**Hospital delivery robot with open trays and a greeting figure**

**Why**
- Nurses lose time fetching linen, meals and supplies. Hospitals want a robot that carries small loads to the ward and greets patients with a moving head and arms.
- Hospital technicians maintain it with hand tools.
- 150 a year, at a middle price.

**Carrying**
- Three separate loads of 10 kg, reached from either side.
- Each place takes a 300 × 200 mm box, 200 mm high.
- The figure's hand holds a 20 g card.

**Driving**
- 1.2 m/s, fully loaded up 5 degree ramps and over 10 mm door sills.
- 9.5 hours on a charge, at 60 W average.
- Backs onto existing docks: contacts 124 and 150 mm above the floor.

**Size**
- At most 550 mm wide with arms stretched out, 570 mm long and 1,550 mm high, for 700 mm aisles.
- At most 70 kg empty.

**Screen**
- The hospital's 10.1 inch touch computer: 230 × 150 × 12 mm, VESA 75.
- Picture centre 900 to 1,150 mm above the floor.

**Safety and handling**
- An emergency stop halts all motion. The robot holds on a ramp without power, yet staff can push it with a flat battery.
- It stops short of stairs, also on a mopped floor.
- It stops when its front touches a foot.
- A handhold on every side takes 200 N downward.
- Covers survive a 100 N knock or tug.

**Environment and service**
- Indoors, IP20, wiped with disinfectant.
- The battery is changed with the robot standing on its wheels.

The designer's answer:

**What the floor asks of the drive**

I plan on 55 kg empty and 85 kg loaded. A 5 degree ramp pulls back with 85 × 9.81 × sin 5° = 73 N. I allow 5% rolling resistance for small castors, another 42 N. On 170 mm tyres that is 115 × 0.085 / 2 = 4.9 N m a wheel. A bought 24 V hub motor gives 6 N m rated and 16 N m peak, and at 810 degrees a second it runs 1.2 m/s. A geared motor loses: with the axle at 85 mm, a 60 mm housing reaches 115 mm, through the floor plate at 104 mm and into the electronics.

Each motor has a spring-applied 10 N m brake. Holding on the ramp takes 73 × 0.085 = 6.2 N m from the pair, which has 20, so the wheels stay locked without power.

**Keeping two tyres on an uneven floor**

Two driven wheels in the middle turn on the spot, with castors in front and behind. Mounted rigidly, they fail on the sill. With the front castors 10 mm up, the frame at the axle rises 10 × 180 / 328 = 5.5 mm and both tyres hang in the air.

Sprung wheels fail differently. At a grip of 0.3 the ramp needs about 380 N on the tyres. Springs must supply that when empty too, which leaves some 160 N of the 540 N weight on four castors. A tall body would rock on them.

So each drive wheel shares a rocker with its rear castor. The pivot is 100 mm behind the axle, and the trailing castor touches down 80 mm behind the pivot. The tyre therefore takes 80/180, or 44%, of whatever the pivot carries, loaded or empty. A spring adds 50 N over each axle, and an oil damper inside it slows pitching. The rocker moves from −5.6 to +4.1 degrees between rubber stops.

Both rockers turn in acetal bushes on one stainless shaft, which keeps the wheels in line. The carriers, 28 mm thick, are milled from aluminium on their side, so axle groove and bush seat come from one set-up. The castor arms are 8 mm laser-cut steel.

**Two columns, open sides**

One rear column would leave the trays open on three sides. Its two 40 × 20 mm posts, 731 mm long, would bend about 2.4 mm under a 50 N push at the top. Two columns tied by a top plate make a portal of four posts; with stiff joints it moves about 0.3 mm. The screen hangs from the top plate in front of the second column, and both long sides stay open.

The posts are aluminium extrusions with screw ports, sawn to length. Each tray rests on two steel brackets 3 mm thick and 180 mm wide. At half of 10 kg on a 54 mm lever, a bracket sees 49 × 54 / 270 = 10 MPa. The ABS trays lie loose on aluminium plates, located by pegs, and lift out for washing. The third load sits in a dished cover directly on the 6 mm steel bed plate.

Between the deck and the bed's cover I leave a 25 mm slot for the laser scanner. Four 16 mm pillars and the 35 mm cable duct cross its view to the sides and behind, not ahead. How the other sensors cover those blind strips has to be worked out.

The handhold is a loop of 16 mm solid bar in two equal halves under the top plate. With 200 N near a corner, one end carries nearly all of it on a 104 mm lever. At the tapped hole that gives 20,800 / 189 = 110 MPa, below the yield of 6063-T6 at about 170 MPa.

**Skins for 150 robots**

Large covers are vacuum-formed ABS with 3 mm walls and 3 degrees of draft. Injection tools of that size would be spread over too few robots. I allow injection tools only for the chest and the two head shells, whose bosses or webs form in one shot. The chest's side holes are drilled, which saves slides. Small, intricate pieces are sintered in PA12 without tools. Plates and brackets are laser cut.

The base covers are screwed from outside, so each comes off alone. A knocked skirt moves 1 mm at its top edge, then bears on a deck pillar.

**A figure that only gestures**

Ten bought bus servos drive it. For the outer arm I allow 0.1 kg centred 60 mm from the lift axis, plus a 20 g card centred at 140 mm: 0.06 + 0.03 = 0.09 N m. Shoulder pitch sees the same when the arm points forward. Both servos are rated 0.1 N m and peak at 0.3, so long holds need a heat test. The elbow needs about 0.04 N m of the same rating.

Shoulder swing is about a vertical axis and only accelerates the arm. Its 0.3 N m servo has an 8 mm shaft in two bearings to carry the overhang. A 0.5 kg head, 36 mm above the tilt axis and 20 mm off centre, needs 0.15 N m at 20 degrees, against 0.3 rated. Pan turns in a 6805 bearing, so its servo doesn't carry the head.

The fixed finger and thumb stand 16 mm apart and can't grip a card, so a bought spring clip is bonded to the back of the right hand's fingers. It pinches with 6 N. At a friction of 0.2 its two faces hold 2.4 N, against the card's 0.2 N. Spread over the clip's 12 mm width, that resists 2.4 × 12 / 4 = 7 N mm, and a level card droops with 0.2 × 27 = 5 N mm. I take a card of 86 × 54 mm, put in by its long side. It reaches 28 mm past the fingers. A card in each hand would take about 565 mm of width, over the 550 allowed, so the left hand has no clip.

**Stopping, seeing and pushing**

The stop button's two contacts each open a relay in the drive supply and apply the brakes. To push a dead robot, staff hold a release button; a small separate battery lifts the brakes. Drop sensors under the screen and on the rear cover look down for stairs. A rubber safety edge on a steel bow leads the front covers by 24 mm and wraps both corners.

**Energy and cables**

The 25.2 V, 25.6 Ah pack holds 645 Wh. At 60 W, 9.5 hours uses 570 Wh.

The harness climbs through a duct and the rear column. Each motor cable is gripped at the floor plate, with a free loop below that follows the rocker. Each arm's cable makes two turns round the pitch axis, like a clock spring, to allow 270 degrees.

**Building and opening it**

Castors, shaft, rockers and motors go onto the floor plate first, then the bumper, electronics and deck. Battery and base covers follow, then bed, posts, brackets, top plate and rail. The figure is built on the bench and screwed on from below. Liners close the columns, and the trays go in last.

For a battery change, two screws free the rear panel. The plug and a two-screw keeper come off, and the pack slides out backwards.

**Check against the brief**

- Loads: met for space. The lowest clear height is 226 mm, and at least 209 mm remains over the rims. The 300 × 200 mm box fits every floor. The 10 kg loads are met by calculation: with all of one on a single bracket, 98 × 54 / 270 = 20 MPa, against a yield of 235.
- Card: met by calculation for the right hand's clip, 7 against 5 N mm. Not shown for the shoulder: 0.09 of 0.1 N m rests on an allowed mass, so the arm must be weighed, and lightened if it is over, before the heat test.
- Speed: met, 1.2 m/s. Ramp: met for motor torque, 4.9 of 6 N m. The tyres carry less than half of the weight, so I estimate that they need a grip of 0.3 to 0.4, to be tested. At the 0.3 of a mopped floor they may slip, so the new rocker that the sills call for must load them enough for the ramp too.
- Sills: missed at a crawl. I estimate that it needs a run-up of 0.4 m/s, because the front castors stall below that. A narrow doorway where the sensors slow it is the awkward case. Larger castors, and a rocker (not stiffer springs) that puts more weight on the tyres, must let it climb from a standstill; both have to be worked out, and the castors take room from the electronics and some of the length still free.
- Running time: met at 60 W with a new pack, 570 of 645 Wh; once it has aged below 88% of its capacity, it must be replaced. The real average is to be tested.
- Dock heights: met, 124 and 150 mm.
- Size: met. It is about 495 mm wide with arms out, or 530 with a card in the clip and its corner outermost, 512 mm long, and 1,367 mm high, or about 1,375 with the head tilted.
- Mass: planned at 55 kg. A rough sum of the pieces gives nearer 60, still under 70, to be weighed; the ramp then takes 5.1 N m.
- Screen: met, VESA 75, with the picture centre at 1,015 mm.
- Emergency stop, ramp hold and hand pushing: met by design for the wheels. Whether the tyres grip while it stands facing down a ramp, with more weight on the front castors, has to be worked out. The arms and the head have no brakes and may sink without power, to be tested; a joint that sinks needs a brake or a balancing spring. The release battery isn't rechargeable and must be replaced in time.
- Stairs: to be tested. I estimate 740 mm to stop on a mopped floor, with an edge certain at 900 mm.
- Foot contact: missed at full speed. The edge's 10 mm of overtravel covers only the 0.1 m/s creep used near things the sensors see. Behind the front corners there is no edge. Low sensors round the base must see a foot in time to slow to that creep, which takes up to 740 mm on the level and far more down a ramp; there, and where people can step in closer, the top speed must drop. Where the sensors sit and how far the speed drops have to be worked out.
- Handhold: met at both sides and the rear corners, with 110 MPa at 200 N; missed in front, where the column cover hides the bar. That cover must be cut back to the column's width, which frees another 53 mm of bar on each side, or about 80 mm with the corner. A broad hand takes about 100 mm, so the grip round that bend must be tried first.
- Covers at 100 N, IP20 and disinfectant on ABS: to be tested.
- Battery change: met. Hand tools: met for the screwed pieces; glued-in sensors are replaced with their panel.
- Price: not costed.

The main weakness is a push at the rail when empty. With the brakes on, I estimate that about 55 N forward lifts the rear castors and about 80 N tips it over the front ones. Backwards, about 44 N lifts the front castors, and without a harder push it then leans 4 degrees onto its stops. That comes of a narrow base with a soft rocker, and a 100 N knock up there could topple it. The castors must move outward, into what their larger wheels leave of the 58 mm of length still free, and ballast must go low in the base. How far and how much has to be worked out within 70 kg, where the ramp takes 5.7 N m, and also for a push from the side, which I haven't estimated; then it needs a proper stability test.

None of the changes called for here is in the model below yet, and all of them hold up its release.

design.py (build123d, millimetres) builds the pieces and their assembly, and ends with product, the parts list, where each made piece names the folder of its shop programs. Its other words: bodies: what moves as one, the first standing still; joins: how the copies of a body hold; joints: a tree, each at 0 in the pose drawn; stops: copies that meet at the end of a range; loops: pins that close a linkage; rolls: how it runs on the floor; springs: their two ends; cables: drawn only; order: each copy with the way it comes from, and how far; show: about six seconds of the product at work; along: threaded on before the wire is fixed; carries: the load of its use; yearly: how many are made in a year; spec: the ratings, loads, sizes and flows of such a product; drives: what moves each axis; tools: tool points with their payload. Part 1 of 5:

FILE: design.py
"""Hospital delivery service robot: a two-wheeled base, two columns with trays between them, and a small gesturing figure on top.

The origin is on the floor under the middle of the wheel axis. The robot faces -y; its own left is +x.
"""
import functools
import math
from bisect import bisect
from itertools import accumulate

from build123d import *


SIDES = (1, -1)  # left, right
CUT = Mode.SUBTRACT
CLEARANCE = {2: 2.4, 3: 3.4, 4: 4.5, 5: 5.5, 6: 6.6}  # ISO 273 medium
PITCH = {2: 0.4, 3: 0.5, 4: 0.7, 5: 0.8, 6: 1.0}
INSERT_D, INSERT_L = 5, 8  # hole for an M4 heat-set insert
CLINCH_HOLE = {3: 4.2, 4: 5.4, 5: 6.4}  # for self-clinching nuts
SUNK_D = {3: 6.7, 5: 11.2, 6: 13.4}  # countersinks for ISO 10642

# Formed covers
WALL, DRAFT, SEAM = 3, 3, 0.6
BASE_W, BASE_L = 460, 480
NOSE_R, FRONT_R, REAR_R = 700, 80, 165
NOSE_Y = NOSE_R - BASE_L / 2  # centre of the front's curve
SKIRT_Z0, SKIRT_Z1, SKIRT_EDGE_R = 34, 250, 16
PANEL_X, PANEL_Y = 173, 192
LIGHT_X, LIGHT_Z = 140, 142
LENS_L, LENS_W, LENS_T, LENS_SEAT = 152, 16, 5, 1.5
LAMP_L, LAMP_W, LAMP_H, LAMP_SCREW, LIGHT_PLUG_X = 176, 26, 10, 82, 40
CAMERA_Z, CAMERA_D, BEACON_Z, BEACON_D = 180, 38, 215, 14
PROJECTOR_X, PROJECTOR_Z, PROJECTOR_L, PROJECTOR_W = -35, 198, 24, 10  # the depth camera's infrared window
SONAR_X, SONAR_Z, SONAR_PITCH, SONAR_D = 88, 187, 26, 12
WINDOW_X, WINDOW_Z, WINDOW_L, WINDOW_W = 55, 60, 24, 9  # of the two sensors that look for feet
BUMPER_T, BUMPER_H, BUMPER_AHEAD, BUMPER_END = 20, 15, 24, -136  # the safety edge leads the covers over their whole width, and gives 10 after it has switched
BUMPER_Z = SKIRT_Z0 - 1 - BUMPER_H
REAR_BEACON_Z = 85  # the receiver that guides the robot backwards onto the dock, under the contacts
CONTACT_Z, CONTACT_L, CONTACT_W, CONTACT_T, CONTACT_SCREW = (124, 150), 80, 10, 6, 30
TERMINAL_T, TERMINAL_X, TERMINAL_L = 0.8, 7, 11
SLEEVE_D, SLEEVE_L, SLEEVE_HOLE = 6, 6, 6.5  # brass from washer to contact, so that no plastic lies in the live joint
RETAINER_D, RETAINER_T, CUSHION_FREE, CUSHION_T = 12, 1, 1.5, 1.2  # a large washer behind each sleeve squeezes a rubber one against the panel
BEZEL_FLOOR, SLEEVE_Y = SLEEVE_L - WALL - CUSHION_T, BASE_L / 2 - WALL - CUSHION_T
FAN_AT, FAN_HOLES, SWITCH_AT, SWITCH_D, SWITCH_L = (-28, 196), 50, (40, 205), 30, 22
VENT_W, VENTS = 5, ((-20, 26), (-10, 48), (0, 52), (10, 48), (20, 26))  # height and length of each slot
MOUNT, MOUNT_SCREW = (26, 23, 34), (7, 17)  # the angles that carry the base covers: width, foot, height; x and y of the foot's screws
MOUNT_X, SKIRT_MOUNT_Y, MOUNT_RISE, MOUNT_HOLE = 50, (-112, 55), 20, 5  # the covers' screws, which go in from outside

# Chassis
WHEEL_D, WHEEL_W, TRACK = 170, 48, 350
AXLE_Z, AXLE_D, AXLE_FLATS = WHEEL_D / 2, 15, 12
FLOOR_Z, FLOOR_T, FLOOR_INSET = 104, 6, 10
FLOOR_TOP = FLOOR_Z + FLOOR_T
DECK_Z, DECK_T, DECK_INSET = 251, 4, 18
DECK_TOP = DECK_Z + DECK_T
SPACER_D, BED_SPACER_L, BUMP_H = 16, 50, 10
COVER_PLAY, PIN_D, PIN_L = 1, 7.1, 16  # a knocked cover's top edge moves so far, then bears on a spacer or a pin of the deck
SPACERS = [(s * (PANEL_X - COVER_PLAY - SPACER_D / 2), y) for s in SIDES for y in (-105, 105)]
PANEL_PINS = [(s * 135, way * (PANEL_Y - COVER_PLAY - PIN_D / 2)) for way in SIDES for s in SIDES]
BOW_W, BOW_LUG, BUMPER_POST_D, BUMPER_POST_X = 8, 13, 20, 172  # the steel bow behind the safety edge; its lugs reach so far round their posts
BUMPER_POSTS = [(0, -165), (0, -216), *[(s * BUMPER_POST_X, y) for s in SIDES for y in (BUMPER_END - BOW_LUG, -188)]]
BUMPER_LEAD, MOTOR_LEAD, MOTOR_LEAD_D = (197, -150), (88, 22), 6  # where these leads pass the floor plate, in grommets
MOTOR_LEADS = [(s * MOTOR_LEAD[0], MOTOR_LEAD[1]) for s in SIDES]
# A rocker on each side carries the drive wheel and the rear castor. Its pivot lies far enough behind the body's centre that neither the motors' rated torque
# nor the brakes lift the front castors. A spring over each axle adds to the tyre's grip, and an oil damper inside it stops the body from pitching.
ROCKER_X, ROCKER_Y, ROCKER_Z = 126, 100, 66
ROCKERS = [(s * ROCKER_X, 0) for s in SIDES]
SHAFT_D, JOURNAL_D, JOURNAL_PLAY, END_PLAY, END_WASHER_T = 20, 16, 0.04, 0.6, 2
BUSH_D, BUSH_L, FLANGE_D, FLANGE_T = 20, 13, 26, 2
CARRIER_T, CARRIER_TOP, CARRIER_R, LUG_L, CLAMP_Y, CLAMP_T, CLAMP_GAP = 28, 22, 5.5, 50, 16.5, 12, 0.5
CARRIER_LEG_Y, CARRIER_STEP_Y, CARRIER_BOSS = 31, 48, 15
CARRIER_END, CARRIER_FOOT = ROCKER_Y + CARRIER_BOSS, ROCKER_Z - CARRIER_BOSS - AXLE_Z
CLEVIS_H, CLEVIS_EYE, DAMPER_STROKE, SPRING_SEAT = 25, 16, 25, 26
DAMPER_Z = (AXLE_Z + CARRIER_TOP + CLEVIS_EYE, DECK_Z - CLEVIS_EYE)  # its lower and upper eye
DAMPER_L = DAMPER_Z[1] - DAMPER_Z[0]
SPRING = dict(wire=2.5, outer=24, active_coils=7, free_length=69, fitted_length=60)  # 5.6 N/mm: 50 N on a level floor, 9 and 103 at the stops
GROOVE_W, GROOVE_R = AXLE_D + 0.1, 3.1
BLOCK_T, BLOCK_W, BLOCK_FOOT, BLOCK_SCREW, BLOCK_THREAD = 20, 40, 13, 12, 14
BLOCK_Y, SET_SCREW_L = -6, 12  # the block's middle lies ahead of the shaft, clear of the swivelling castor
SHAFT_SHOULDER = ROCKER_X - CARRIER_T / 2 - FLANGE_T - END_PLAY / 2 - BLOCK_T
SHAFT_END = ROCKER_X + CARRIER_T / 2 + FLANGE_T + END_PLAY / 2
BLOCKS = [(s * (SHAFT_SHOULDER + BLOCK_T / 2), ROCKER_Y) for s in SIDES]
BLOCK_HOLES = [(x, y + BLOCK_Y + s * BLOCK_SCREW) for x, y in BLOCKS for s in SIDES]
CASTOR_TRAIL, CASTOR_PLATE, CASTOR_HOLES, CASTOR_PLATE_T = 20, 60, 46, 2.5
FRONT_CASTOR, REAR_CASTOR = dict(d=75, height=FLOOR_Z, x=95, y=-168), dict(d=65, height=AXLE_Z, x=ROCKER_X, y=160)
FRONT_CASTORS, REAR_CASTORS = ([(s * castor["x"], castor["y"]) for s in SIDES] for castor in (FRONT_CASTOR, REAR_CASTOR))
TAIL_T, TAIL_W, TAIL_START, TAIL_SCREWS, TAIL_THREAD = 8, 30, 54, (63, 81), 14  # the castor arm
BUMP_Y, BUMP_R, BUFFER_Y, BUFFER_D, BUFFER_T = -48, 7, 160, 22, 6  # the rocker's two rubber stops, which meet the floor plate
BATTERY_Y, BATTERY_W, BATTERY_L, BATTERY_H, PAD_T, PAD_FREE = 100, 140, 190, 85, 7, 10
SOCKET_AT, SOCKET_SIZE, PACK_PLUG_H = (-45, 78), (8, 16, 7), 20  # XT60, on top of the pack's rear end
STRAP_T, STRAP_L, STRAP_FOOT, STRAP_TAB, STRAP_TAB_W = 1.5, 120, 22, 25, 100
STRAP_X, STRAP_Y, STRAP_H = BATTERY_W / 2 + 1, BATTERY_L / 2 + 1, BATTERY_H + PAD_T  # inner faces
STRAP_HOLES = [(s * (STRAP_X + 14), way * 40) for s in SIDES for way in SIDES]
KEEPER, KEEPER_SCREW = (60, 26, 30), (18, 18)  # the angle behind the pack: width, foot, height; x and y of its screws
KEEPER_Y = BATTERY_Y + STRAP_Y
RESERVE_AT, RESERVE_SIZE, RESERVE_EARS = (-118, -68), (38, 38, 76), 50  # the brake release's own battery
BOARD_T, STANDOFF_L = 1.6, 10
POWER_AT, POWER_SIZE = (0, -53), (176, 96)
CONTROL_AT, CONTROL_SIZE = (85, -145), (110, 80)
POWER_PLUGS = dict(battery=(81, 14), drive=(81, -14), servos=(65, -41.5), charge=(11, 42), stop=(-22, -41), control=(-54, -41),
                   computer=(-81, -24), screen=(-81, -8), fan=(-81, 8), figure=(-81, 24), left_brake=(-22, 17), right_brake=(-22, 8), reserve=(-22, 0), release=(-22, -8))
CONTROL_PLUGS = dict(power=(-24, 33), driver=(8, 33), figure=(30, 33), sonar=(-4, -33), lights=(15, -33), trays=(32, -33), usb=(-52, 0),
                     foot1=(-29, -35.5), foot2=(-39, -35.5), dock1=(-39, -29), dock2=(-19, -35.5), bumper=(-29, -29))
DRIVER_AT, DRIVER_SIZE, DRIVER_HOLES = (0, -52), (150, 97, 31), (140, 24)  # under the deck, which takes its heat
COMPUTER_AT, COMPUTER_SIZE, COMPUTER_HOLES = (-88, -149), (116, 90, 48), (106, 24)
CAMERA_BACK, CAMERA_SCREW_X, CAMERA_FOOT_Y, ANGLE_T = -205, 15, 20, 2
SCANNER_Y, SCANNER_D, SCANNER_PCD = -150, 54, 68
DUCT_Y, DUCT_D, DUCT_BORE, DUCT_SHOULDER = 182, 32, 26, BED_SPACER_L - 0.3
LEAD_HOLE_D = 22

# Load bed, columns, trays and rail
BED_Z, PLATE_T = DECK_TOP + BED_SPACER_L, 6
BED_TOP = BED_Z + PLATE_T
CAP_Z0, CAP_Z1, CAP_X, CAP_Y, CAP_R = 280, 334, 215, (-194, 225), (45, 160)
DISH_X, DISH_Y, DISH_R, DISH_SLOPE, EDGE_R = 190, (-140, 152), (40, 100), 25, 7
CAP_SCREWS = [(s * 32, y) for s in SIDES for y in (-170, 194)]  # inside the two columns
WASHER_FREE, WASHER_T = 1, 0.8  # sealing washers, free and squeezed
TOP_Z = 1042
TOP_FACE = TOP_Z + PLATE_T + WALL
POST_W, POST_D, POST_WALL, POST_PAD, PORT_X, POST_X, POST_Y = 40, 20, 2.5, 6, 12.5, 70, (-168, 180)
POST_L = TOP_Z - BED_TOP
POSTS = [(s * POST_X, y) for y in POST_Y for s in SIDES]
PORTS = [(x + s * PORT_X, y) for x, y in POSTS for s in SIDES]
TRAY_Z, TRAY_H, TRAY_X, TRAY_Y, TRAY_R, TRAY_RIM = (548, 786), 22, 195, (-145, 157), (50, 100), 18
SHELF_T, SHELF_W, SHELF_L, SHELF_LEG, SHELF_HOLE, LEG_HOLES = 3, 180, 66, 46, 54, (19, 36)
TRAY_SCREWS = [(s * POST_X, y + way * (POST_D / 2 + SHELF_HOLE)) for y, way in zip(POST_Y, SIDES) for s in SIDES]
TRAY_PEGS, PEG_D, PEG_L = [(s * 130, 0) for s in SIDES], 16, 8  # each tray lies loose on its plate, and lifts out for washing
SEAL_SIZE, SEAL_T, SEAL_GRIP = (200, 18), 2, 0.75  # bonded behind a liner's slot; its two lips press on the tray bracket
COLUMN_X, REAR_X, COVER_Y, COVER_SET_BACK, COVER_EDGE_R = 120, 110, -195, 5, 8
FOOT_X, FOOT_Z1, WING_X, WING_Z0 = 173, 342, 173, 1024
LINER_GAP, LINER_Z0, LINER_Z1, REAR_SEAM_Y, REAR_Y = 8, CAP_Z1 + 1, 1019, 185, 211
LINER_Y = [y + way * (POST_D / 2 + LINER_GAP + WALL) for y, way in zip(POST_Y, SIDES)]
COVER_SCREW_Z, LINER_SCREW_Z, TRAY_LIGHT_Z = (400, 690, 895), (440, 930), (648, 895)
RAIL_D, RAIL_X, RAIL_END_X, RAIL_R, RAIL_HOLE_X = 16, 200, 53, (32, 86), (65, 96)
RAIL_Y = [y - (POST_D + RAIL_D) / 2 - 0.5 for y in POST_Y]
RAIL_HOLES = [(s * x, y) for s in SIDES for y in RAIL_Y for x in RAIL_HOLE_X]
CEILING_T, CEILING_DROP, CEILING_HOLES = 1.5, 20, [(s * 95, y) for s in SIDES for y in (-125, 125)]
STOP_Y, STOP_HOLE_D, STOP_NUT_ROOM = 182, 22.3, 32  # IEC 60947-5-1 panel hole, in the top cover
RELEASE_AT, RELEASE_D, RELEASE_L = (-65, 115), 16, 14  # the brake release button
SCREEN_W, SCREEN_H, SCREEN_T, SCREEN_Z, SCREEN_BACK = 242, 184, 18, 1021, -225
DISPLAY_W, DISPLAY_H, DISPLAY_Z = 217, 136, 1015
MODULE_W, MODULE_H, MODULE_T, MODULE_SEAT, SCREEN_SEAM = 230, 150, 12, 3.6, 10  # the screen's outline behind the bezel
BEZEL_SCREWS = [(s * 100, z) for s in SIDES for z in (-80, 90)]
SCREEN_FLAT_Y, SCREEN_FLAT_Z, SCREEN_FLAT_R = SCREEN_BACK + 1, (912, 928), 5  # the front cover's crown runs out into a flat behind the screen
VESA, VESA_Z, HANGER_Y, HANGER_W, HANGER_END = 75, 992, -217, 96, -150  # VESA 75, M4
HANGER_HOLES = [(s * 36, y) for s in SIDES for y in (-182, -160)]
SCREEN_LEAD_Z, ANTENNA_AT, TIE_DROP = 985, (25, 850), 28
DROP_Y, DROP_Z, DROP_TILT, DROP_T = (SCREEN_BACK - 14, REAR_Y + 9), 928, 25, 8  # drop sensors under the screen and on the rear cover, tilted outward from straight down
DROP_LEAD_Z, DROP_LEAD_HOLE, GLUE_LINE = DROP_Z + 11, 8, 0.1

# Figure: chest, head and arms. Chest sizes are taken from the neck's axis, with z from the floor.
FIGURE_Y, SHELL, PLAY = -25, 2, 0.15
CHEST_WALL, CHEST_EDGE_R, HEAD_WALL = 2.2, 16, 2.5
CHEST = [(TOP_FACE + SEAM, 96, 78), (1075, 95, 77), (1110, 90, 72), (1150, 81, 59), (1172, 76, 53), (1195, 70, 48)]  # z, half width, half depth
CHEST_SCREWS = [(s * 19, 22) for s in SIDES]
FRAME_HOLES = [(s * 33, y) for s in SIDES for y in (-8, 20)]
FIGURE_LEAD_Y = -31
PRESENCE_Z, PRESENCE_D, CHEST_LIGHT_Z, GLOW_D, GLOW_SEAT_D = 1174, 7, 1140, 20, 14
SPEAKER_AT, SPEAKER_EARS = (6, 1095), 44
CONVERTER_Z, CONVERTER_SIZE, CONVERTER_HOLES = 1092, (52, 34, 12), 45
HUB_Y, HUB_Z, HUB_SIZE, HUB_BOSS = -42, 1088, (110, 44), 4  # the bus board hangs in front of the frame, with its sockets toward the chest's open underside
HUB_HOLES = [(0, -4), *[(s * 38, y) for s in SIDES for y in (-9, 9)]]  # the board's own y points forward
HUB_PLUGS = dict(left_swing=(36, 17.5), left_arm=(24, 17.5), pan=(6, 17.5), tilt=(-6, 17.5), right_arm=(-24, 17.5), right_swing=(-36, 17.5),
                 lamp=(50, 11), microphones=(50, 0.5), left_speaker=(50, -11), presence=(-50, 11), face=(-50, 0.5), right_speaker=(-50, -11),
                 servos=(15, 7), logic=(-14, -17), control=(0, -17), sound=(14, -17))
SWING_X, SWING_Y, SHOULDER_Z, SHOULDER_R, SHOULDER_H = 51, -27, 1174, 20, 38
PAN_Z, BEARING_Z, COLLAR_D, NECK_D, TILT_Z = 1165, 1184, 28, 24, 1252
BEARING_D, BEARING_OD, BEARING_W, SEAT_PLAY = 25, 37, 7, 0.3  # 6805: bonded into the frame; the neck slides in on an O-ring
NECK_BORE, O_RING_BORE, O_RING_CORD, O_RING_GROOVE = 16, 21.9, 2, 2.7  # JIS S22.4
HEAD_RISE, HEAD_FRONT, HEAD_N = 36, -52, 2.9  # from the tilt axis
HEAD = [(HEAD_FRONT, 105, 74), (-40, 108, 77), (0, 110, 79)]  # y, half width, half height of the front half
CHIN_Z, GATE_X = HEAD_RISE - HEAD[-1][2], 18
HEAD_DOME, WEB_X, WEB_T, RIB_DRAFT = 68, (15.5, -21.5), 2.2, 0.6
HEAD_SCREWS = [(s * 78, HEAD_RISE + z) for s in SIDES for z in (-44, 44)]
FACE_X, FACE_Z, FACE_APEX, FACE_R, FACE_RIM = 102, 70.5, -66, 560, 6
EYE_X, EYE_RISE, EYE_D, PUPIL_D, EYE_T = 37.5, 11, 46, 22, 3
CHEEK_X, CHEEK_RISE, CHEEK_L, CHEEK_W = 85, 4, 30, 7
MOUTH_RISE, MOUTH_L, MOUTH_W, MOUTH_DEPTH = -57, 22, 4, 0.8
FACE_BOARD_SIZE, FACE_BOARD_RISE, FACE_BOARD_HOLES = (180, 54), 8, (136, 42)
MIC_RISE, MIC_X = 56, (-30, -10, 10, 30)
ARM_SERVO = dict(nose=6, tail=17, width=12, height=22, horn=11, flats=8, shaft=5)
BODY_SERVO = dict(nose=9.5, tail=24.5, width=20, height=23, horn=16, flats=12, shaft=8)
HORN_GAP, HORN_T = 2.5, 3
LEAD_SLOT, LEAD_R = 3, 10.8  # where the arm's cable enters the shoulder and passes the pitch axis
FORK_SLIT, FORK_SCREW, FORK_SEAT_X = 0.3, (-16.3, -15, 6), -16  # the gap that lets the fork's clamp squeeze the pitch horn; seats of the cross screws and the central one
COIL_ROOM_R, COIL_GROOVE, COIL_TURNS = (7.5, 14.8), 3.5, 2  # the ring-shaped room in which that cable winds and unwinds
SERVO_HOLES = [(x, s * 7) for x in (-5.5, 20.5) for s in SIDES]
SWING_Z = SHOULDER_Z - SHOULDER_H / 2 - HORN_GAP  # top of the swing servo's case
PITCH_X, LIFT_X, UPPER_L, UPPER_W = 20, 55.7, 46, 26
FORK_GAP, FOREARM_L, WRIST_SCREW = UPPER_W + 1, 74, (0, -40)
FOREARM = [(-25, 25, 25), (8, 26, 26), (35, 25, 24), (52, 22, 22), (FOREARM_L + 3, 21, 21)]  # along the arm, half width, half depth
FINGERS, THUMB = (14, -68, 50, 28, 12), (-13, -66, 28, 14, 10)  # y, z, length, width, thickness
CLIP_Z, CLIP_W, CLIP_L, CARD_W = -67, 12, 16, 54  # the card clip, on the back of the right hand's fingers; the card goes in by its long side
POSE = {1: dict(swing=22, pitch=12, lift=77, elbow=78), -1: dict(swing=14, pitch=30, lift=87, elbow=78)}
LIMITS = dict(swing=(-5, 85), pitch=(-70, 200), lift=(9, 112), elbow=(0, 80))  # lift counts from straight down; at 9 the arm lies by the chest
# The controller also keeps each fingertip 10 above the top cover: a straight arm at pitch 0 goes no lower than lift 40, a fully bent one goes to 9.
# With a card in its clip, a straight right arm at pitch 0 stops at lift 65.


# ---------------------------------------------------------------- features

def rod(d, start, end, mode=Mode.ADD):
    """A cylinder between two points, added to the piece being built or cut from it."""
    way = Vector(end) - Vector(start)
    add(Solid.make_cylinder(d / 2, way.length, Plane(start, z_dir=way)), mode=mode)


def cone(d_start, d_end, start, end, mode=Mode.ADD):
    way = Vector(end) - Vector(start)
    add(Solid.make_cone(d_start / 2, d_end / 2, way.length, Plane(start, z_dir=way)), mode=mode)


def brick(x, y, z, mode=Mode.ADD):
    """A box over three spans."""
    low, high = zip(*map(sorted, (x, y, z)))
    add(Solid.make_box(*(b - a for a, b in zip(low, high)), Plane(low)), mode=mode)


def both(half):
    return -half, half


def grid(at, spans):
    """Four points round a centre."""
    return [(at[0] + i * spans[0] / 2, at[1] + j * spans[1] / 2) for i in SIDES for j in SIDES]


def discs(d, points, mode=CUT):
    with Locations(*points):
        Circle(d / 2, mode=mode)


def tapped(m, mouth, way, depth):
    """A blind thread at its major diameter, with the tap drill's hole and point beyond it."""
    core, drilled = (m - PITCH[m]) / 2, depth + 3 * PITCH[m]
    with BuildPart() as hole:
        with BuildSketch(Plane.XZ):
            Polygon((0, 0), (m / 2, 0), (m / 2, depth), (core, depth), (core, drilled), (0, drilled + core / math.tan(math.radians(59))), align=None)
        revolve(axis=Axis.Z)
    add(Plane(mouth, z_dir=way) * hole.part, mode=CUT)


def turned(*profile):
    """A solid of revolution about z, from (radius, z) corners."""
    with BuildPart() as part:
        with BuildSketch(Plane.XZ):
            Polygon(*profile, align=None)
        revolve(axis=Axis.Z)
    return part.part


def slot(length, width, angle=0):
    with BuildSketch() as sketch:
        SlotOverall(length, width, rotation=angle)
    return sketch.sketch


def panel(width, height, r):
    with BuildSketch() as sketch:
        RectangleRounded(width, height, r)
    return sketch.sketch


def facing(y, x=0, z=0):
    """An upright plane at y whose normal points to the front."""
    return Plane((x, y, z), x_dir=(1, 0, 0), z_dir=(0, -1, 0))


def base_plan(inset):
    """The base from above: a bowed front, straight sides, a round back."""
    with BuildSketch() as plan:
        Rectangle(BASE_W - 2 * inset, BASE_L - 2 * inset)
        with Locations(Location((0, NOSE_Y), 90)):
            Circle(NOSE_R - inset - 0.001, mode=Mode.INTERSECT)
        fillet([v for v in plan.vertices() if v.Y > 0], REAR_R - inset)
        fillet([v for v in plan.vertices() if v.Y < 0 and abs(v.X) > PANEL_X], FRONT_R - inset)
    return plan.sketch


def tray_plan(x, y, radii, inset=0):
    """A rectangle with one radius at the front corners and another at the back."""
    with BuildSketch() as plan:
        with Locations((0, sum(y) / 2)):
            Rectangle(2 * (x - inset), y[1] - y[0] - 2 * inset)
        for end, r in zip((0, -1), radii):
            fillet(plan.vertices().group_by(Axis.Y)[end], r - inset)
    return plan.sketch


def on_nose(x, z, inset):
    """A plane on the bowed front: z outward, x upward."""
    r = NOSE_R - inset
    out = Vector(x, -math.sqrt(r * r - x * x)) / r
    return Plane(Vector(0, NOSE_Y, z) + out * r, x_dir=(0, 0, 1), z_dir=out)


def section(x, half_w, half_h, n):
    """A superellipse across X. n: 2 is an ellipse, 3 is full."""
    edges = []
    for high in (half_h, -half_h):
        turns = [k * math.pi / 400 for k in range(401)]
        fine = [Vector(x, half_w * math.copysign(abs(math.cos(t)) ** (2 / n), math.cos(t)), high * round(math.sin(t), 12) ** (2 / n)) for t in turns]
        run = [0, *accumulate((b - a).length for a, b in zip(fine, fine[1:]))]
        spots = [(bisect(run, s := run[-1] * k / 12) - 1, s) for k in range(1, 12)]
        points = [fine[0], *(fine[i] + (fine[i + 1] - fine[i]) * ((s - run[i]) / (run[i + 1] - run[i])) for i, s in spots), fine[-1]]
        ways = [Vector(0, 0, math.copysign(run[-1] / 12, way * high)) for way in SIDES]
        edges.append(Edge.make_spline(points, ways, parameters=list(range(13)), scale=False))
    return Wire(edges)


def rounded(row, depth):
    """Rows that close an end as a dome of that depth."""
    x, half_w, half_h = row
    shares = (0.12, 0.2, 0.3, 0.4, 0.5, 0.6, 0.7, 0.8, 0.87, 0.93, 0.97, 0.99, 1)
    return [(x + depth * (1 - math.sqrt(1 - f * f)), half_w * f, half_h * f) for f in shares]


def even(rows, count=22):
    """Rows at even steps, on curves that pass through the given ones and never overshoot them."""
    steps = [math.hypot(b[0] - a[0], max(abs(b[1] - a[1]), abs(b[2] - a[2]))) for a, b in zip(rows, rows[1:])]
    rates = [[(v - u) / h for u, v in zip(a, b)] for a, b, h in zip(rows, rows[1:], steps)]
    slopes = [rates[0], *([2 * p * q / (p + q) if p * q > 0 else 0 for p, q in zip(a, b)] for a, b in zip(rates, rates[1:])), rates[-1]]
    out = []
    for i in range(count):
        s, k = i * sum(steps) / (count - 1), 0
        while k < len(steps) - 1 and s > steps[k]:
            s, k = s - steps[k], k + 1
        t, h = s / steps[k], steps[k]
        out.append([(1 + 2 * t) * (1 - t) ** 2 * a + t * (1 - t) ** 2 * h * p + t * t * (3 - 2 * t) * b + t * t * (t - 1) * h * q
                    for a, b, p, q in zip(rows[k], rows[k + 1], slopes[k], slopes[k + 1])])
    return out


def closed(rows, wall=0, start=None, end=None):
    """Rows (x, half width, half height) with a dome of the given depth at either end; with wall, those of the room inside."""
    rows = [(x, w - wall, h - wall) for x, w, h in rows]
    for way, dome in ((1, start), (-1, end)):
        first, *rest = rows[::way]
        first = (first[0] + way * wall, *first[1:])
        rows = ((rounded(first, way * (dome - wall)) if dome else [first]) + rest)[::way]
    return rows


def opened(rows, end, wall):
    """Rows whose first (0) or last (-1) is moved out, so that the room inside them runs through that end."""
    rows = list(rows)
    rows[end] = (rows[end][0] + (1.4 * wall if end else -1.4 * wall), *rows[end][1:])
    return rows


def body(rows, n, at):
    """A smooth solid through the rows, along the plane's X."""
    return Solid.make_loft([at * section(*row, n) for row in even(rows)])


# ---------------------------------------------------------------- base covers

def hull(inset, pull, past=0):
    """The base's outside, or with inset its inside. The top falls by the draft along the pull, (x, y)."""
    reach = PANEL_X if pull[0] else PANEL_Y
    lean = math.tan(math.radians(DRAFT))
    with BuildPart() as part:
        extrude(Pos(0, 0, SKIRT_Z0 - past) * base_plan(inset), 400)
        roof = Plane((pull[0] * reach, pull[1] * reach, SKIRT_Z1 - inset), z_dir=(pull[0] * lean, pull[1] * lean, 1))
        split(bisect_by=roof, keep=Keep.BOTTOM)
        fillet(part.faces().sort_by(Axis.Z)[-1].edges(), SKIRT_EDGE_R - inset)
    return part.part


SKIRT_SCREWS = [(y, FLOOR_TOP + MOUNT_RISE) for y in SKIRT_MOUNT_Y]


def skirt(side):
    with BuildPart() as part:
        add(hull(0, (side, 0)))
        add(hull(WALL, (side, 0), past=1), mode=CUT)
        brick((side * PANEL_X, side * BASE_W), both(BASE_L), (0, DECK_TOP), Mode.INTERSECT)
        pierce(holes(MOUNT_HOLE, SKIRT_SCREWS), Plane.YZ, BASE_W)
    return part.part


def make_left_skirt():
    return skirt(1)


def make_right_skirt():
    return skirt(-1)


def end_panel(way, openings):
    """Openings are (x, z, length, width): slots along x, or along z if the width is the larger."""
    with BuildPart() as part:
        add(hull(0, (0, way)))
        add(hull(WALL, (0, way), past=1), mode=CUT)
        brick(both(PANEL_X - SEAM), (way * PANEL_Y, way * BASE_L), (0, DECK_TOP), Mode.INTERSECT)
        pierce(openings, facing(0), BASE_L)
    return part.part


def pierce(openings, plane, reach):
    """Cuts round holes and slots (u, v, size along u, size along v) through the piece being built."""
    with BuildSketch(plane) as sketch:
        for u, v, along_u, along_v in openings:
            with Locations((u, v)):
                if along_u == along_v:
                    Circle(along_u / 2)
                else:
                    SlotOverall(max(along_u, along_v), min(along_u, along_v), rotation=0 if along_u > along_v else 90)
    extrude(sketch.sketch, reach, both=True, mode=CUT)


def holes(d, points):
    return [(u, v, d, d) for u, v in points]


SEAT = 0.3  # play of a sensor that is glued into a routed hole
LAMP_INSET = WALL + 0.12  # where a flat pad's edges meet the bowed wall
LENS_X = on_nose(LIGHT_X, 0, LAMP_INSET).from_local_coords((0, 0, WALL / 2)).X
SONAR_HOLES = holes(SONAR_D + SEAT, [(s * SONAR_X + k * SONAR_PITCH / 2, SONAR_Z) for s in SIDES for k in SIDES])
FRONT_OPENINGS = [*SONAR_HOLES, *holes(CAMERA_D + 2, [(0, CAMERA_Z)]), *holes(BEACON_D + SEAT, [(0, BEACON_Z)]),
                  *[(s * LENS_X, LIGHT_Z, LENS_W + 1.5, LENS_L + 1.5) for s in SIDES], (PROJECTOR_X, PROJECTOR_Z, PROJECTOR_L + 2, PROJECTOR_W + 2),
                  *[(s * WINDOW_X, WINDOW_Z, WINDOW_L + SEAT, WINDOW_W + SEAT) for s in SIDES], *holes(MOUNT_HOLE, [(s * MOUNT_X, FLOOR_TOP + MOUNT_RISE) for s in SIDES])]
CONTACT_SCREWS = [(s * CONTACT_SCREW, z) for z in CONTACT_Z for s in SIDES]
FAN_SCREWS = grid(FAN_AT, (FAN_HOLES, FAN_HOLES))
REAR_OPENINGS = [*SONAR_HOLES, *holes(SWITCH_D + SEAT, [SWITCH_AT]), *holes(BEACON_D + SEAT, [(0, REAR_BEACON_Z)]),
                 *holes(SLEEVE_HOLE, CONTACT_SCREWS), *holes(CLEARANCE[4], FAN_SCREWS), *holes(MOUNT_HOLE, [(s * MOUNT_X, FLOOR_Z - MOUNT_RISE) for s in SIDES]),
                 *[(FAN_AT[0], FAN_AT[1] + rise, length, VENT_W) for rise, length in VENTS]]


def make_front_panel():
    return end_panel(-1, FRONT_OPENINGS)


def make_rear_panel():
    return end_panel(1, REAR_OPENINGS)


def make_light_housing():
    with BuildPart() as part:
        extrude(panel(LAMP_L, LAMP_W, 4), -LAMP_H)
        extrude(slot(LENS_L + 0.3, LENS_W + 0.3), -LENS_SEAT, mode=CUT)
        extrude(slot(LENS_L - 3, LENS_W - 3), -LAMP_H, mode=CUT)
        extrude(Pos(0, 0, -LAMP_H) * panel(LENS_L, LAMP_W - 5, 3), LAMP_H - 4, mode=CUT)
        for s in SIDES:
            rod(1.7, (s * LAMP_SCREW, 0, -LAMP_H), (s * LAMP_SCREW, 0, -2), CUT)
    return part.part


def make_light_lens():
    with BuildPart() as part:
        extrude(slot(LENS_L, LENS_W), LENS_T)
    return part.part


def bare_board(size, r, d, points):
    with BuildPart() as part:
        with BuildSketch():
            RectangleRounded(*size, r)
            discs(d, points)
        extrude(amount=BOARD_T)
    return part.part


LIGHT_BOARD_SIZE, LIGHT_BOARD_HOLES = (LAMP_L - 2, LAMP_W - 2), [(s * LAMP_SCREW, 0) for s in SIDES]


def make_light_board():
    return bare_board(LIGHT_BOARD_SIZE, 2, 2.7, LIGHT_BOARD_HOLES)


def board_holes(size, at=(0, 0)):
    """At the corners, and in the middle of sides over 150 long."""
    return grid(at, (size[0] - 10, size[1] - 10)) + [(at[0], at[1] + s * (size[1] / 2 - 5)) for s in SIDES if size[0] > 150]


def make_power_board():
    return bare_board(POWER_SIZE, 3, 3.2, board_holes(POWER_SIZE))


def make_control_board():
    return bare_board(CONTROL_SIZE, 3, 3.2, board_holes(CONTROL_SIZE))


def make_contact_bezel():
    with BuildPart() as part:
        extrude(slot(CONTACT_L + 10, CONTACT_W + 10), BEZEL_FLOOR + 3)
        fillet(part.edges().group_by(Axis.Z)[-1], 2)
        extrude(Pos(0, 0, BEZEL_FLOOR) * slot(CONTACT_L + 0.6, CONTACT_W + 0.6), 3, mode=CUT)
        pierce(holes(SLEEVE_HOLE, [(s * CONTACT_SCREW, 0) for s in SIDES]), Plane.XY, 10)
    return part.part


def make_charging_contact():
    with BuildPart() as part:
        with BuildSketch():
            SlotOverall(CONTACT_L, CONTACT_W)
            discs(3, [(s * CONTACT_SCREW, 0) for s in SIDES])
        extrude(amount=CONTACT_T)
    return part.part


# ---------------------------------------------------------------- chassis

def on_wall(point, out):
    return Plane(point, x_dir=(0, 0, 1), z_dir=out)


def mount_on(wall, way):
    """A cover mount's corner on the wall, with y inward and its leg pointing up (1) or down (-1)."""
    return Plane(wall.origin, x_dir=Vector(0, 0, way).cross(wall.z_dir), z_dir=(0, 0, way)).location


# The rear pair hangs under the floor plate, out of the battery's way.
MOUNTS = [*[mount_on(on_wall((s * (BASE_W / 2 - WALL), y, FLOOR_TOP), (s, 0, 0)), 1) for s in SIDES for y in SKIRT_MOUNT_Y],
          *[mount_on(on_nose(s * MOUNT_X, FLOOR_TOP, LAMP_INSET), 1) for s in SIDES],
          *[mount_on(on_wall((s * MOUNT_X, BASE_L / 2 - WALL, FLOOR_Z), (0, 1, 0)), -1) for s in SIDES]]
MOUNT_FEET = [at * Pos(s * MOUNT_SCREW[0], MOUNT_SCREW[1], ANGLE_T) for at in MOUNTS for s in SIDES]
MOUNT_HOLES = [(at.position.X, at.position.Y) for at in MOUNT_FEET]
CLAMP_SCREWS = [(x, s * CLAMP_Y) for x, _ in ROCKERS for s in SIDES]
FRONT_CASTOR_SCREWS, REAR_CASTOR_SCREWS = ([p for at in row for p in grid(at, (CASTOR_HOLES, CASTOR_HOLES))] for row in (FRONT_CASTORS, REAR_CASTORS))
CAMERA_FOOT = [(s * CAMERA_SCREW_X, CAMERA_BACK + CAMERA_FOOT_Y) for s in SIDES]
COMPUTER_SCREWS, DRIVER_SCREWS = grid(COMPUTER_AT, COMPUTER_HOLES), grid(DRIVER_AT, DRIVER_HOLES)
RESERVE_SCREWS = [(RESERVE_AT[0], RESERVE_AT[1] + s * RESERVE_EARS / 2) for s in SIDES]
STRAP_SCREWS = [(x, y + BATTERY_Y) for x, y in STRAP_HOLES]
KEEPER_SCREWS = [(s * KEEPER_SCREW[0], KEEPER_Y + KEEPER_SCREW[1]) for s in SIDES]
STANDOFFS = board_holes(POWER_SIZE, POWER_AT) + board_holes(CONTROL_SIZE, CONTROL_AT)
FLOOR_THREADS = {6: FRONT_CASTOR_SCREWS, 4: COMPUTER_SCREWS + RESERVE_SCREWS + STRAP_SCREWS + CAMERA_FOOT + KEEPER_SCREWS + MOUNT_HOLES, 3: STANDOFFS}
SCANNER_HOLES = [(SCANNER_PCD / 2 * math.cos(a), SCANNER_Y + SCANNER_PCD / 2 * math.sin(a)) for a in map(math.radians, (90, 210, 330))]


def make_floor_plate():
    with BuildPart() as part:
        with BuildSketch():
            add(base_plan(FLOOR_INSET))
            with Locations(*[(s * TRACK / 2, 0) for s in SIDES]):
                RectangleRounded(WHEEL_W + 9, WHEEL_D + 16, 6, mode=CUT)
            with Locations(*[(s * (ROCKER_X + 13), 12) for s in SIDES]):
                RectangleRounded(CARRIER_T + 30, 90, 4, mode=CUT)  # the wheel carrier
            discs(LEAD_HOLE_D, [*MOTOR_LEADS, BUMPER_LEAD])
            for s in SIDES:
                lamp = on_nose(s * LIGHT_X, 0, 0)
                with Locations(Location(lamp.origin, math.degrees(math.asin(lamp.z_dir.X)))):
                    RectangleRounded(LAMP_W + 8, 40, 4, mode=CUT)
            discs(CLEARANCE[6], SPACERS + BLOCK_HOLES + BUMPER_POSTS)
            for m, points in FLOOR_THREADS.items():
                discs(m, points)
        extrude(amount=FLOOR_T)
    return part.part


def make_deck_plate():
    with BuildPart() as part:
        with BuildSketch():
            add(base_plan(DECK_INSET))
            discs(CLEARANCE[6], SPACERS)
            discs(4, DRIVER_SCREWS)
            discs(6, CLAMP_SCREWS)
            discs(SCANNER_D + 3, [(0, SCANNER_Y)])
            discs(CLEARANCE[3], SCANNER_HOLES)
            discs(PIN_D, PANEL_PINS)
            discs(DUCT_D + 0.4, [(0, DUCT_Y)])
        extrude(amount=DECK_T)
    return part.part


PILLAR_THREAD, PILLAR_EDGE = 16, 0.5


def pillar(d, length):
    """Round bar, tapped M6 at both ends."""
    with BuildPart() as part:
        Cylinder(d / 2, length, align=(Align.CENTER, Align.CENTER, Align.MIN))
        chamfer(part.edges().filter_by(GeomType.CIRCLE), PILLAR_EDGE)
        tapped(6, (0, 0, 0), (0, 0, 1), PILLAR_THREAD)
        tapped(6, (0, 0, length), (0, 0, -1), PILLAR_THREAD)
    return part.part


def make_deck_spacer():
    return pillar(SPACER_D, DECK_Z - FLOOR_TOP)


def make_bed_spacer():
    return pillar(SPACER_D, BED_SPACER_L)


def make_bumper_post():
    return pillar(BUMPER_POST_D, FLOOR_Z - BUMPER_Z - BUMPER_H)


def bumper_plan(inset):
    return Pos(0, -BUMPER_AHEAD) * base_plan(inset)


def make_bumper_bow():
    """Backs the safety edge over its whole length. The front castors swivel in its two bays."""
    bay = (BOW_LUG, BUMPER_POST_X - BOW_LUG)
    with BuildSketch() as bays:
        with Locations(*[(s * sum(bay) / 2, 0) for s in SIDES]):
            Rectangle(bay[1] - bay[0], 2 * BASE_L)
        with Locations((0, BUMPER_POSTS[0][1] + BOW_LUG)):
            Rectangle(2 * bay[1], BASE_L, align=(Align.CENTER, Align.MIN))
        add(bumper_plan(BUMPER_T + BOW_W), mode=Mode.INTERSECT)
    with BuildPart() as part:
        with BuildSketch() as plan:
            add(bumper_plan(BUMPER_T))
            with Locations((0, BUMPER_END)):
                Rectangle(BASE_W, BASE_L, align=(Align.CENTER, Align.MIN), mode=CUT)
            add(bays.sketch, mode=CUT)
            fillet([v for v in plan.vertices() if round(abs(v.X), 2) in bay], 8)
            discs(CLEARANCE[6], BUMPER_POSTS)
        extrude(amount=BUMPER_H)
        countersinks(6, BUMPER_POSTS, BUMPER_H)
    return part.part


def make_pivot_shaft():
    """One shaft for both rockers, which keeps the two wheels in line. Its shoulders lie between the pivot blocks."""
    bar, journal, edge = SHAFT_D / 2, (JOURNAL_D - JOURNAL_PLAY) / 2, PILLAR_EDGE
    half = [(bar, SHAFT_SHOULDER), (journal, SHAFT_SHOULDER), (journal, SHAFT_END - edge), (journal - edge, SHAFT_END), (0, SHAFT_END)]
    with BuildPart() as part:
        add(turned(*[(r, -z) for r, z in half[::-1]], *half))
        for s in SIDES:
            tapped(6, (0, 0, s * SHAFT_END), (0, 0, -s), PILLAR_THREAD)
    return part.part


BORE_EDGE = 0.5


def make_pivot_block():
    """Hangs under the floor plate; the origin is on the shaft, which a set screw holds from the front."""
    top = FLOOR_Z - ROCKER_Z
    with BuildPart() as part:
        brick(both(BLOCK_T / 2), (BLOCK_Y - BLOCK_W / 2, BLOCK_Y + BLOCK_W / 2), (-BLOCK_FOOT, top))
        rod(JOURNAL_D, (-BLOCK_T, 0, 0), (BLOCK_T, 0, 0), CUT)
        chamfer(part.edges().filter_by(GeomType.CIRCLE), BORE_EDGE)
        rod(6, (0, 0, 0), (0, -BLOCK_W, 0), CUT)
        for s in SIDES:
            tapped(6, (0, BLOCK_Y + s * BLOCK_SCREW, top), (0, 0, -1), BLOCK_THREAD)
    return part.part


BUSH_BORE, BUSH_SEAT = JOURNAL_D + 0.15, BUSH_D + 0.08  # the bore closes by the press


def make_pivot_bush():
    bore, seat = BUSH_BORE / 2, BUSH_SEAT / 2
    with BuildPart() as part:
        add(turned((bore, -FLANGE_T), (FLANGE_D / 2, -FLANGE_T), (FLANGE_D / 2, 0), (seat, 0), (seat, BUSH_L - 0.5), (seat - 0.5, BUSH_L), (bore, BUSH_L)))
    return part.part


LUG_FOOT = CLAMP_GAP - AXLE_FLATS / 2
CARRIER_BORE = (ROCKER_Y, ROCKER_Z - AXLE_Z)


def carrier_outline():
    """From the side: a lug over the axle, a step for the castor arm, and a round heel about the pivot, past which the castor swivels."""
    hollows = [(CARRIER_LEG_Y, LUG_FOOT), (CARRIER_STEP_Y, 0)]
    with BuildSketch() as sketch:
        Polygon((-LUG_L / 2, LUG_FOOT), hollows[0], (CARRIER_LEG_Y, CARRIER_FOOT), (CARRIER_END, CARRIER_FOOT), (CARRIER_END, 0),
                hollows[1], (CARRIER_STEP_Y, CARRIER_TOP), (-LUG_L / 2, CARRIER_TOP), align=None)
        hollow = lambda v: any(math.dist((v.X, v.Y), corner) < 0.01 for corner in hollows)
        heel = lambda v: math.dist((v.X, v.Y), (CARRIER_END, CARRIER_FOOT)) < 0.01
        fillet([v for v in sketch.vertices() if not hollow(v) and not heel(v)], 2)
        fillet([v for v in sketch.vertices() if heel(v)], CARRIER_BOSS)
        fillet([v for v in sketch.vertices() if hollow(v)], CARRIER_R)
    return sketch.sketch


def make_wheel_carrier():
    """The rocker's body. The origin is on the wheel's axis; the groove holds the motor's shaft by its flats."""
    with BuildPart() as part:
        extrude(Plane.YZ * carrier_outline(), CARRIER_T / 2, both=True)
        extrude(Plane.YZ * Pos(0, -AXLE_FLATS / 2) * panel(GROOVE_W, 2 * AXLE_FLATS, GROOVE_R), CARRIER_T, both=True, mode=CUT)
        rod(BUSH_D, (-CARRIER_T, *CARRIER_BORE), (CARRIER_T, *CARRIER_BORE), CUT)
        chamfer([e for e in part.edges().filter_by(GeomType.CIRCLE) if abs(e.radius - BUSH_D / 2) < 0.1], BORE_EDGE)
        pierce(holes(CLEARANCE[6], [(0, s * CLAMP_Y) for s in SIDES]), Plane.XY, CARRIER_TOP)
        for y in TAIL_SCREWS:
            tapped(6, (0, y, 0), (0, 0, -1), TAIL_THREAD)
    return part.part


CLAMP_THREADS = [(0, y) for y in (CLAMP_Y, -CLAMP_Y, BUMP_Y)]


def make_axle_clamp():
    """Its nose carries the bump stop."""
    nose, heel = BUMP_Y - 12, LUG_L / 2
    with BuildPart() as part:
        with BuildSketch():
            with Locations((0, (nose + heel) / 2)):
                RectangleRounded(CARRIER_T - 4, heel - nose, 4)
            discs(6, CLAMP_THREADS)
        extrude(amount=CLAMP_T)
    return part.part


TAIL_THREADS = grid((0, REAR_CASTOR["y"]), (CASTOR_HOLES, CASTOR_HOLES))


def make_castor_arm():
    """The rocker's tail."""
    pad, y = CASTOR_PLATE / 2 + 2, REAR_CASTOR["y"]
    half = [(TAIL_W / 2, TAIL_START), (TAIL_W / 2, CARRIER_END + 4), (pad, y - pad), (pad, y + pad)]
    with BuildPart() as part:
        with BuildSketch() as plan:
            Polygon(*half, *[(-u, v) for u, v in half[::-1]], align=None)
            fillet(plan.vertices(), 5)
            discs(CLEARANCE[6], [(0, v) for v in TAIL_SCREWS])
            discs(6, TAIL_THREADS)
        extrude(amount=TAIL_T)
    return part.part


def rocked(y, z):
    """The rocker's angle at which its point (y, z) meets the floor plate."""
    lever, height = y - ROCKER_Y, z - ROCKER_Z
    reach = math.hypot(lever, height)
    return round(math.copysign(math.degrees(math.asin((FLOOR_Z - ROCKER_Z) / reach) - math.asin(height / reach)), lever), 1)


CLAMP_TOP, TAIL_TOP = AXLE_Z - AXLE_FLATS / 2, REAR_CASTOR["height"] + TAIL_T
ROCK = [rocked(BUMP_Y - BUMP_R, CLAMP_TOP + BUMP_H), rocked(BUFFER_Y + BUFFER_D / 2, TAIL_TOP + BUFFER_T)]  # a 10 mm sill takes -4.7 degrees, the foot of a 5 degree ramp 3.3


def make_damper_clevis():
    """Holds a damper's eye: one under the heads of each axle's clamp screws, and one under the deck. The cheek on +x takes the nut."""
    cheek, floor = (CARRIER_T - ANGLE_T) / 2, ANGLE_T / 2
    with BuildPart() as part:
        add(folded([(-cheek, CLEVIS_H), (-cheek, floor), (cheek, floor), (cheek, CLEVIS_H)], ANGLE_T, LUG_L, Plane.XZ))
        pierce(holes(CLEARANCE[6], [(0, s * CLAMP_Y) for s in SIDES]), Plane.XY, 5)
        for s, d in zip(SIDES, (CLINCH_HOLE[5], CLEARANCE[5])):
            rod(d, (0, 0, CLEVIS_EYE), (s * CARRIER_T, 0, CLEVIS_EYE), CUT)
    return part.part


def make_suspension_spring():
    return ring(SPRING["outer"], SPRING["outer"] - 2 * SPRING["wire"], SPRING["fitted_length"])


def ring(outer, inner, height):
    with BuildPart() as part:
        with BuildSketch():
            Circle(outer / 2)
            Circle(inner / 2, mode=CUT)
        extrude(amount=height)
    return part.part


def disc(d, height):
    with BuildPart() as part:
        with BuildSketch():
            Circle(d / 2)
        extrude(amount=height)
    return part.part


def make_rebound_buffer():
    return disc(BUFFER_D, BUFFER_T)


DUCT_PROFILE = [(DUCT_BORE / 2, -DECK_T), (DUCT_D / 2, -DECK_T), (DUCT_D / 2, 0), (DUCT_D / 2 + 1.5, 0), (DUCT_D / 2 + 1.5, DUCT_SHOULDER),
                (DUCT_D / 2, DUCT_SHOULDER), (DUCT_D / 2, BED_SPACER_L + PLATE_T), (DUCT_BORE / 2, BED_SPACER_L + PLATE_T)]


def make_cable_duct():
    with BuildPart() as part:
        add(turned(*DUCT_PROFILE))
    return part.part


def folded(corners, t, width, plane):
    """A strip folded at the corners of its mid-line, with an inner radius of one thickness."""
    with BuildPart() as part:
        with BuildSketch(plane):
            with BuildLine():
                FilletPolyline(*corners, radius=1.5 * t)
            trace(line_width=t)
        extrude(amount=width / 2, both=True)
    return part.part


def make_battery_strap():
    """A tunnel on the floor plate, into which the pack slides from behind until it meets the tab."""
    t, top = STRAP_T, STRAP_H + STRAP_T / 2
    leg, tab = STRAP_X + t / 2, STRAP_Y + t / 2
    with BuildPart() as part:
        toe = STRAP_X + STRAP_FOOT
        add(folded([(-toe, t / 2), (-leg, t / 2), (-leg, top), (leg, top), (leg, t / 2), (toe, t / 2)], t, STRAP_L, Plane.XZ))
        add(folded([(-tab, STRAP_H - STRAP_TAB), (-tab, top), (0, top)], t, STRAP_TAB_W, Plane.YZ))
        pierce(holes(CLEARANCE[4], STRAP_HOLES), Plane.XY, 5)
    return part.part


PAD_SIZE = (BATTERY_W / 2, STRAP_L - 10)


def make_battery_pad():
    """Foam, which the pack squeezes by 30%."""
    with BuildPart() as part:
        extrude(panel(*PAD_SIZE, 5), PAD_FREE)
    return part.part


def make_battery_keeper():
    width, foot, height = KEEPER
    with BuildPart() as part:
        add(folded([(ANGLE_T / 2, height), (ANGLE_T / 2, ANGLE_T / 2), (foot, ANGLE_T / 2)], ANGLE_T, width, Plane.YZ))
        pierce(holes(CLEARANCE[4], [(s * KEEPER_SCREW[0], KEEPER_SCREW[1]) for s in SIDES]), Plane.XY, 5)
    return part.part


def make_cover_mount():
    """Stays on the floor plate. The cover lies on its leg, at y = 0, and is screwed into a clinched nut."""
    width, foot, height = MOUNT
    with BuildPart() as part:
        add(folded([(ANGLE_T / 2, height), (ANGLE_T / 2, ANGLE_T / 2), (foot, ANGLE_T / 2)], ANGLE_T, width, Plane.YZ))
        pierce(holes(CLEARANCE[4], [(s * MOUNT_SCREW[0], MOUNT_SCREW[1]) for s in SIDES]), Plane.XY, 5)
        pierce(holes(CLINCH_HOLE[4], [(0, MOUNT_RISE)]), facing(0), 5)
    return part.part

CAMERA_ANGLE = (48, CAMERA_FOOT_Y + 10, CAMERA_Z + 12 - FLOOR_TOP)  # width, foot, height


def make_camera_bracket():
    width, foot, height = CAMERA_ANGLE
    with BuildPart() as part:
        add(folded([(ANGLE_T / 2, height), (ANGLE_T / 2, ANGLE_T / 2), (foot, ANGLE_T / 2)], ANGLE_T, width, Plane.YZ))
        pierce(holes(CLEARANCE[4], [(s * CAMERA_SCREW_X, CAMERA_FOOT_Y) for s in SIDES]), Plane.XY, 5)
        pierce(holes(CLEARANCE[3], [(s * CAMERA_SCREW_X, CAMERA_Z - FLOOR_TOP) for s in SIDES]), facing(0), 5)
    return part.part


# ---------------------------------------------------------------- load bed, columns, trays, rail, screen

def countersinks(m, points, z):
    for x, y in points:
        add(Pos(x, y, z) * turned((0, 0), (SUNK_D[m] / 2, 0), (0, -SUNK_D[m] / 2)), mode=CUT)


def make_bed_plate():
    with BuildPart() as part:
        with BuildSketch():
            add(tray_plan(CAP_X, CAP_Y, CAP_R, 9))
            discs(CLEARANCE[6], SPACERS + PORTS)
            discs(4, CAP_SCREWS)
            discs(DUCT_D + 0.4, [(0, DUCT_Y)])
        extrude(amount=PLATE_T)
        countersinks(6, SPACERS, PLATE_T)
    return part.part


def cap(plan, z0, z1, dish=None, floor=None, inset=0, past=0):
    """A drafted lid with a round edge and, if dish is given, a sunk floor. With inset it is the room under that lid."""
    spread = past * math.tan(math.radians(DRAFT))
    with BuildPart() as part:
        extrude(Pos(0, 0, z0 - past) * tray_plan(*plan, inset - spread), z1 - inset - z0 + past, taper=DRAFT)
        if dish:
            slope = math.radians(DISH_SLOPE)
            grown = inset * (1 / math.cos(slope) - math.tan(slope))
            extrude(Plane.XY.offset(z1 - inset) * tray_plan(*dish, -grown), z1 - floor, dir=(0, 0, -1), taper=DISH_SLOPE, mode=CUT)
            fillet([e for e in part.edges() if abs(e.center().Z - floor + inset) < 0.01], EDGE_R - WALL + inset)
        fillet(part.edges().group_by(Axis.Z)[-1], EDGE_R - inset)
    return part.part


BASE_TOP = dict(plan=(CAP_X, CAP_Y, CAP_R), z0=CAP_Z0, z1=CAP_Z1, dish=(DISH_X, DISH_Y, DISH_R), floor=BED_TOP + WALL)
TRAY_DISH = (TRAY_X - TRAY_RIM, (TRAY_Y[0] + TRAY_RIM, TRAY_Y[1] - TRAY_RIM), tuple(r - TRAY_RIM for r in TRAY_R))
TRAY = dict(plan=(TRAY_X, TRAY_Y, TRAY_R), z0=1, z1=TRAY_H, dish=TRAY_DISH, floor=SHELF_T + WALL)
TOP_COVER = dict(plan=(COLUMN_X, (COVER_Y - 20, REAR_Y + 1), (14, 14)), z0=LINER_Z1 + 1, z1=TOP_FACE)
BASE_TOP_OPENINGS = holes(CLEARANCE[4] + 1, CAP_SCREWS) + holes(DUCT_D, [(0, DUCT_Y)])
POST_WINDOW = (POST_W + 3, POST_D + 3, 3.5)


def make_base_top():
    with BuildPart() as part:
        add(cap(**BASE_TOP))
        add(cap(**BASE_TOP, inset=WALL, past=1), mode=CUT)
        pierce(BASE_TOP_OPENINGS, Plane.XY.offset(BED_TOP), 40)
        for x, y in POSTS:
            extrude(Pos(x, y, BED_TOP) * panel(*POST_WINDOW), 40, mode=CUT)
    return part.part


def make_tray():
    with BuildPart() as part:
        add(cap(**TRAY))
        add(cap(**TRAY, inset=WALL, past=1), mode=CUT)
    return part.part


def make_tray_plate():
    with BuildPart() as part:
        with BuildSketch():
            add(tray_plan(TRAY_X, TRAY_Y, TRAY_R, 22))
            discs(CLEARANCE[3], TRAY_SCREWS)
            discs(PEG_D + 1.5, TRAY_PEGS)
        extrude(amount=SHELF_T)
        countersinks(3, TRAY_SCREWS, SHELF_T)
    return part.part


def make_tray_peg():
    return disc(PEG_D, PEG_L)


def make_bracket_seal():
    with BuildPart() as part:
        with BuildSketch():
            RectangleRounded(*SEAL_SIZE, 4)
            Rectangle(SHELF_W, SHELF_T - 2 * SEAL_GRIP, mode=CUT)
        extrude(amount=SEAL_T)
    return part.part


def make_tray_bracket():
    """The leg lies on the posts at y = 0; the shelf's top is z = 0."""
    with BuildPart() as part:
        add(folded([(SHELF_T / 2, -SHELF_LEG), (SHELF_T / 2, -SHELF_T / 2), (SHELF_L, -SHELF_T / 2)], SHELF_T, SHELF_W, Plane.YZ))
        pierce(holes(CLINCH_HOLE[3], [(s * POST_X, SHELF_HOLE) for s in SIDES]), Plane.XY, 5)
        pierce(holes(CLINCH_HOLE[5], [(s * POST_X, -z) for s in SIDES for z in LEG_HOLES]), facing(0), 5)
    return part.part


def post_section():
    """A box section with a screw port at each end, at the tap drill of M6, two webs that bear the cross screws' clamping, and a pad for the liner's threads."""
    with BuildSketch() as room:
        RectangleRounded(POST_W - 2 * POST_WALL, POST_D - 2 * POST_WALL, 1)
        discs(10, [(s * PORT_X, 0) for s in SIDES])
        with Locations(*[(s * (PORT_X + 4), 0) for s in SIDES]):
            Rectangle(8, 5, mode=CUT)
        with Locations(*[(s * 4.2, 0) for s in SIDES]):
            Rectangle(1.6, POST_D, mode=CUT)
        with Locations((0, (POST_D - POST_PAD) / 2)):
            Rectangle(8.4, POST_PAD, mode=CUT)
    with BuildSketch() as sketch:
        RectangleRounded(POST_W, POST_D, 2)
        add(room.sketch, mode=CUT)
        discs(5, [(s * PORT_X, 0) for s in SIDES])
    return sketch.sketch


PORT_THREAD = 18
POST_BRACKET_HOLES = [z - drop - BED_TOP for z in TRAY_Z for drop in LEG_HOLES]
POST_COVER_HOLES = [z - BED_TOP for z in COVER_SCREW_Z]
POST_LINER_HOLES = [z - BED_TOP for z in LINER_SCREW_Z]


def make_column_post():
    """+y is the side toward the trays."""
    with BuildPart() as part:
        extrude(post_section(), POST_L)
        for s in SIDES:
            rod(6, (s * PORT_X, 0, 0), (s * PORT_X, 0, PORT_THREAD), CUT)
            rod(6, (s * PORT_X, 0, POST_L), (s * PORT_X, 0, POST_L - PORT_THREAD), CUT)
        pierce(holes(CLEARANCE[5], [(0, z) for z in POST_BRACKET_HOLES]) + holes(CLEARANCE[4], [(0, z) for z in POST_COVER_HOLES]), facing(0), POST_D)
        for z in POST_LINER_HOLES:
            rod(4, (0, 0, z), (0, POST_D, z), CUT)
    return part.part


def screen_flat(inset):
    """What is taken off the front cover's crown for the screen, seen from the side."""
    run = SCREEN_FLAT_Z[1] - SCREEN_FLAT_Z[0]
    y, z = SCREEN_FLAT_Y + inset, SCREEN_FLAT_Z[1] - inset * math.tan(math.pi / 8)
    with BuildSketch() as sketch:
        Polygon((y - run, z - run), (y, z), (y, TOP_FACE + run), (y - run, TOP_FACE + run), align=None)
        fillet(sketch.vertices().sort_by(Axis.Y)[1], COVER_EDGE_R + inset)
    return sketch.sketch
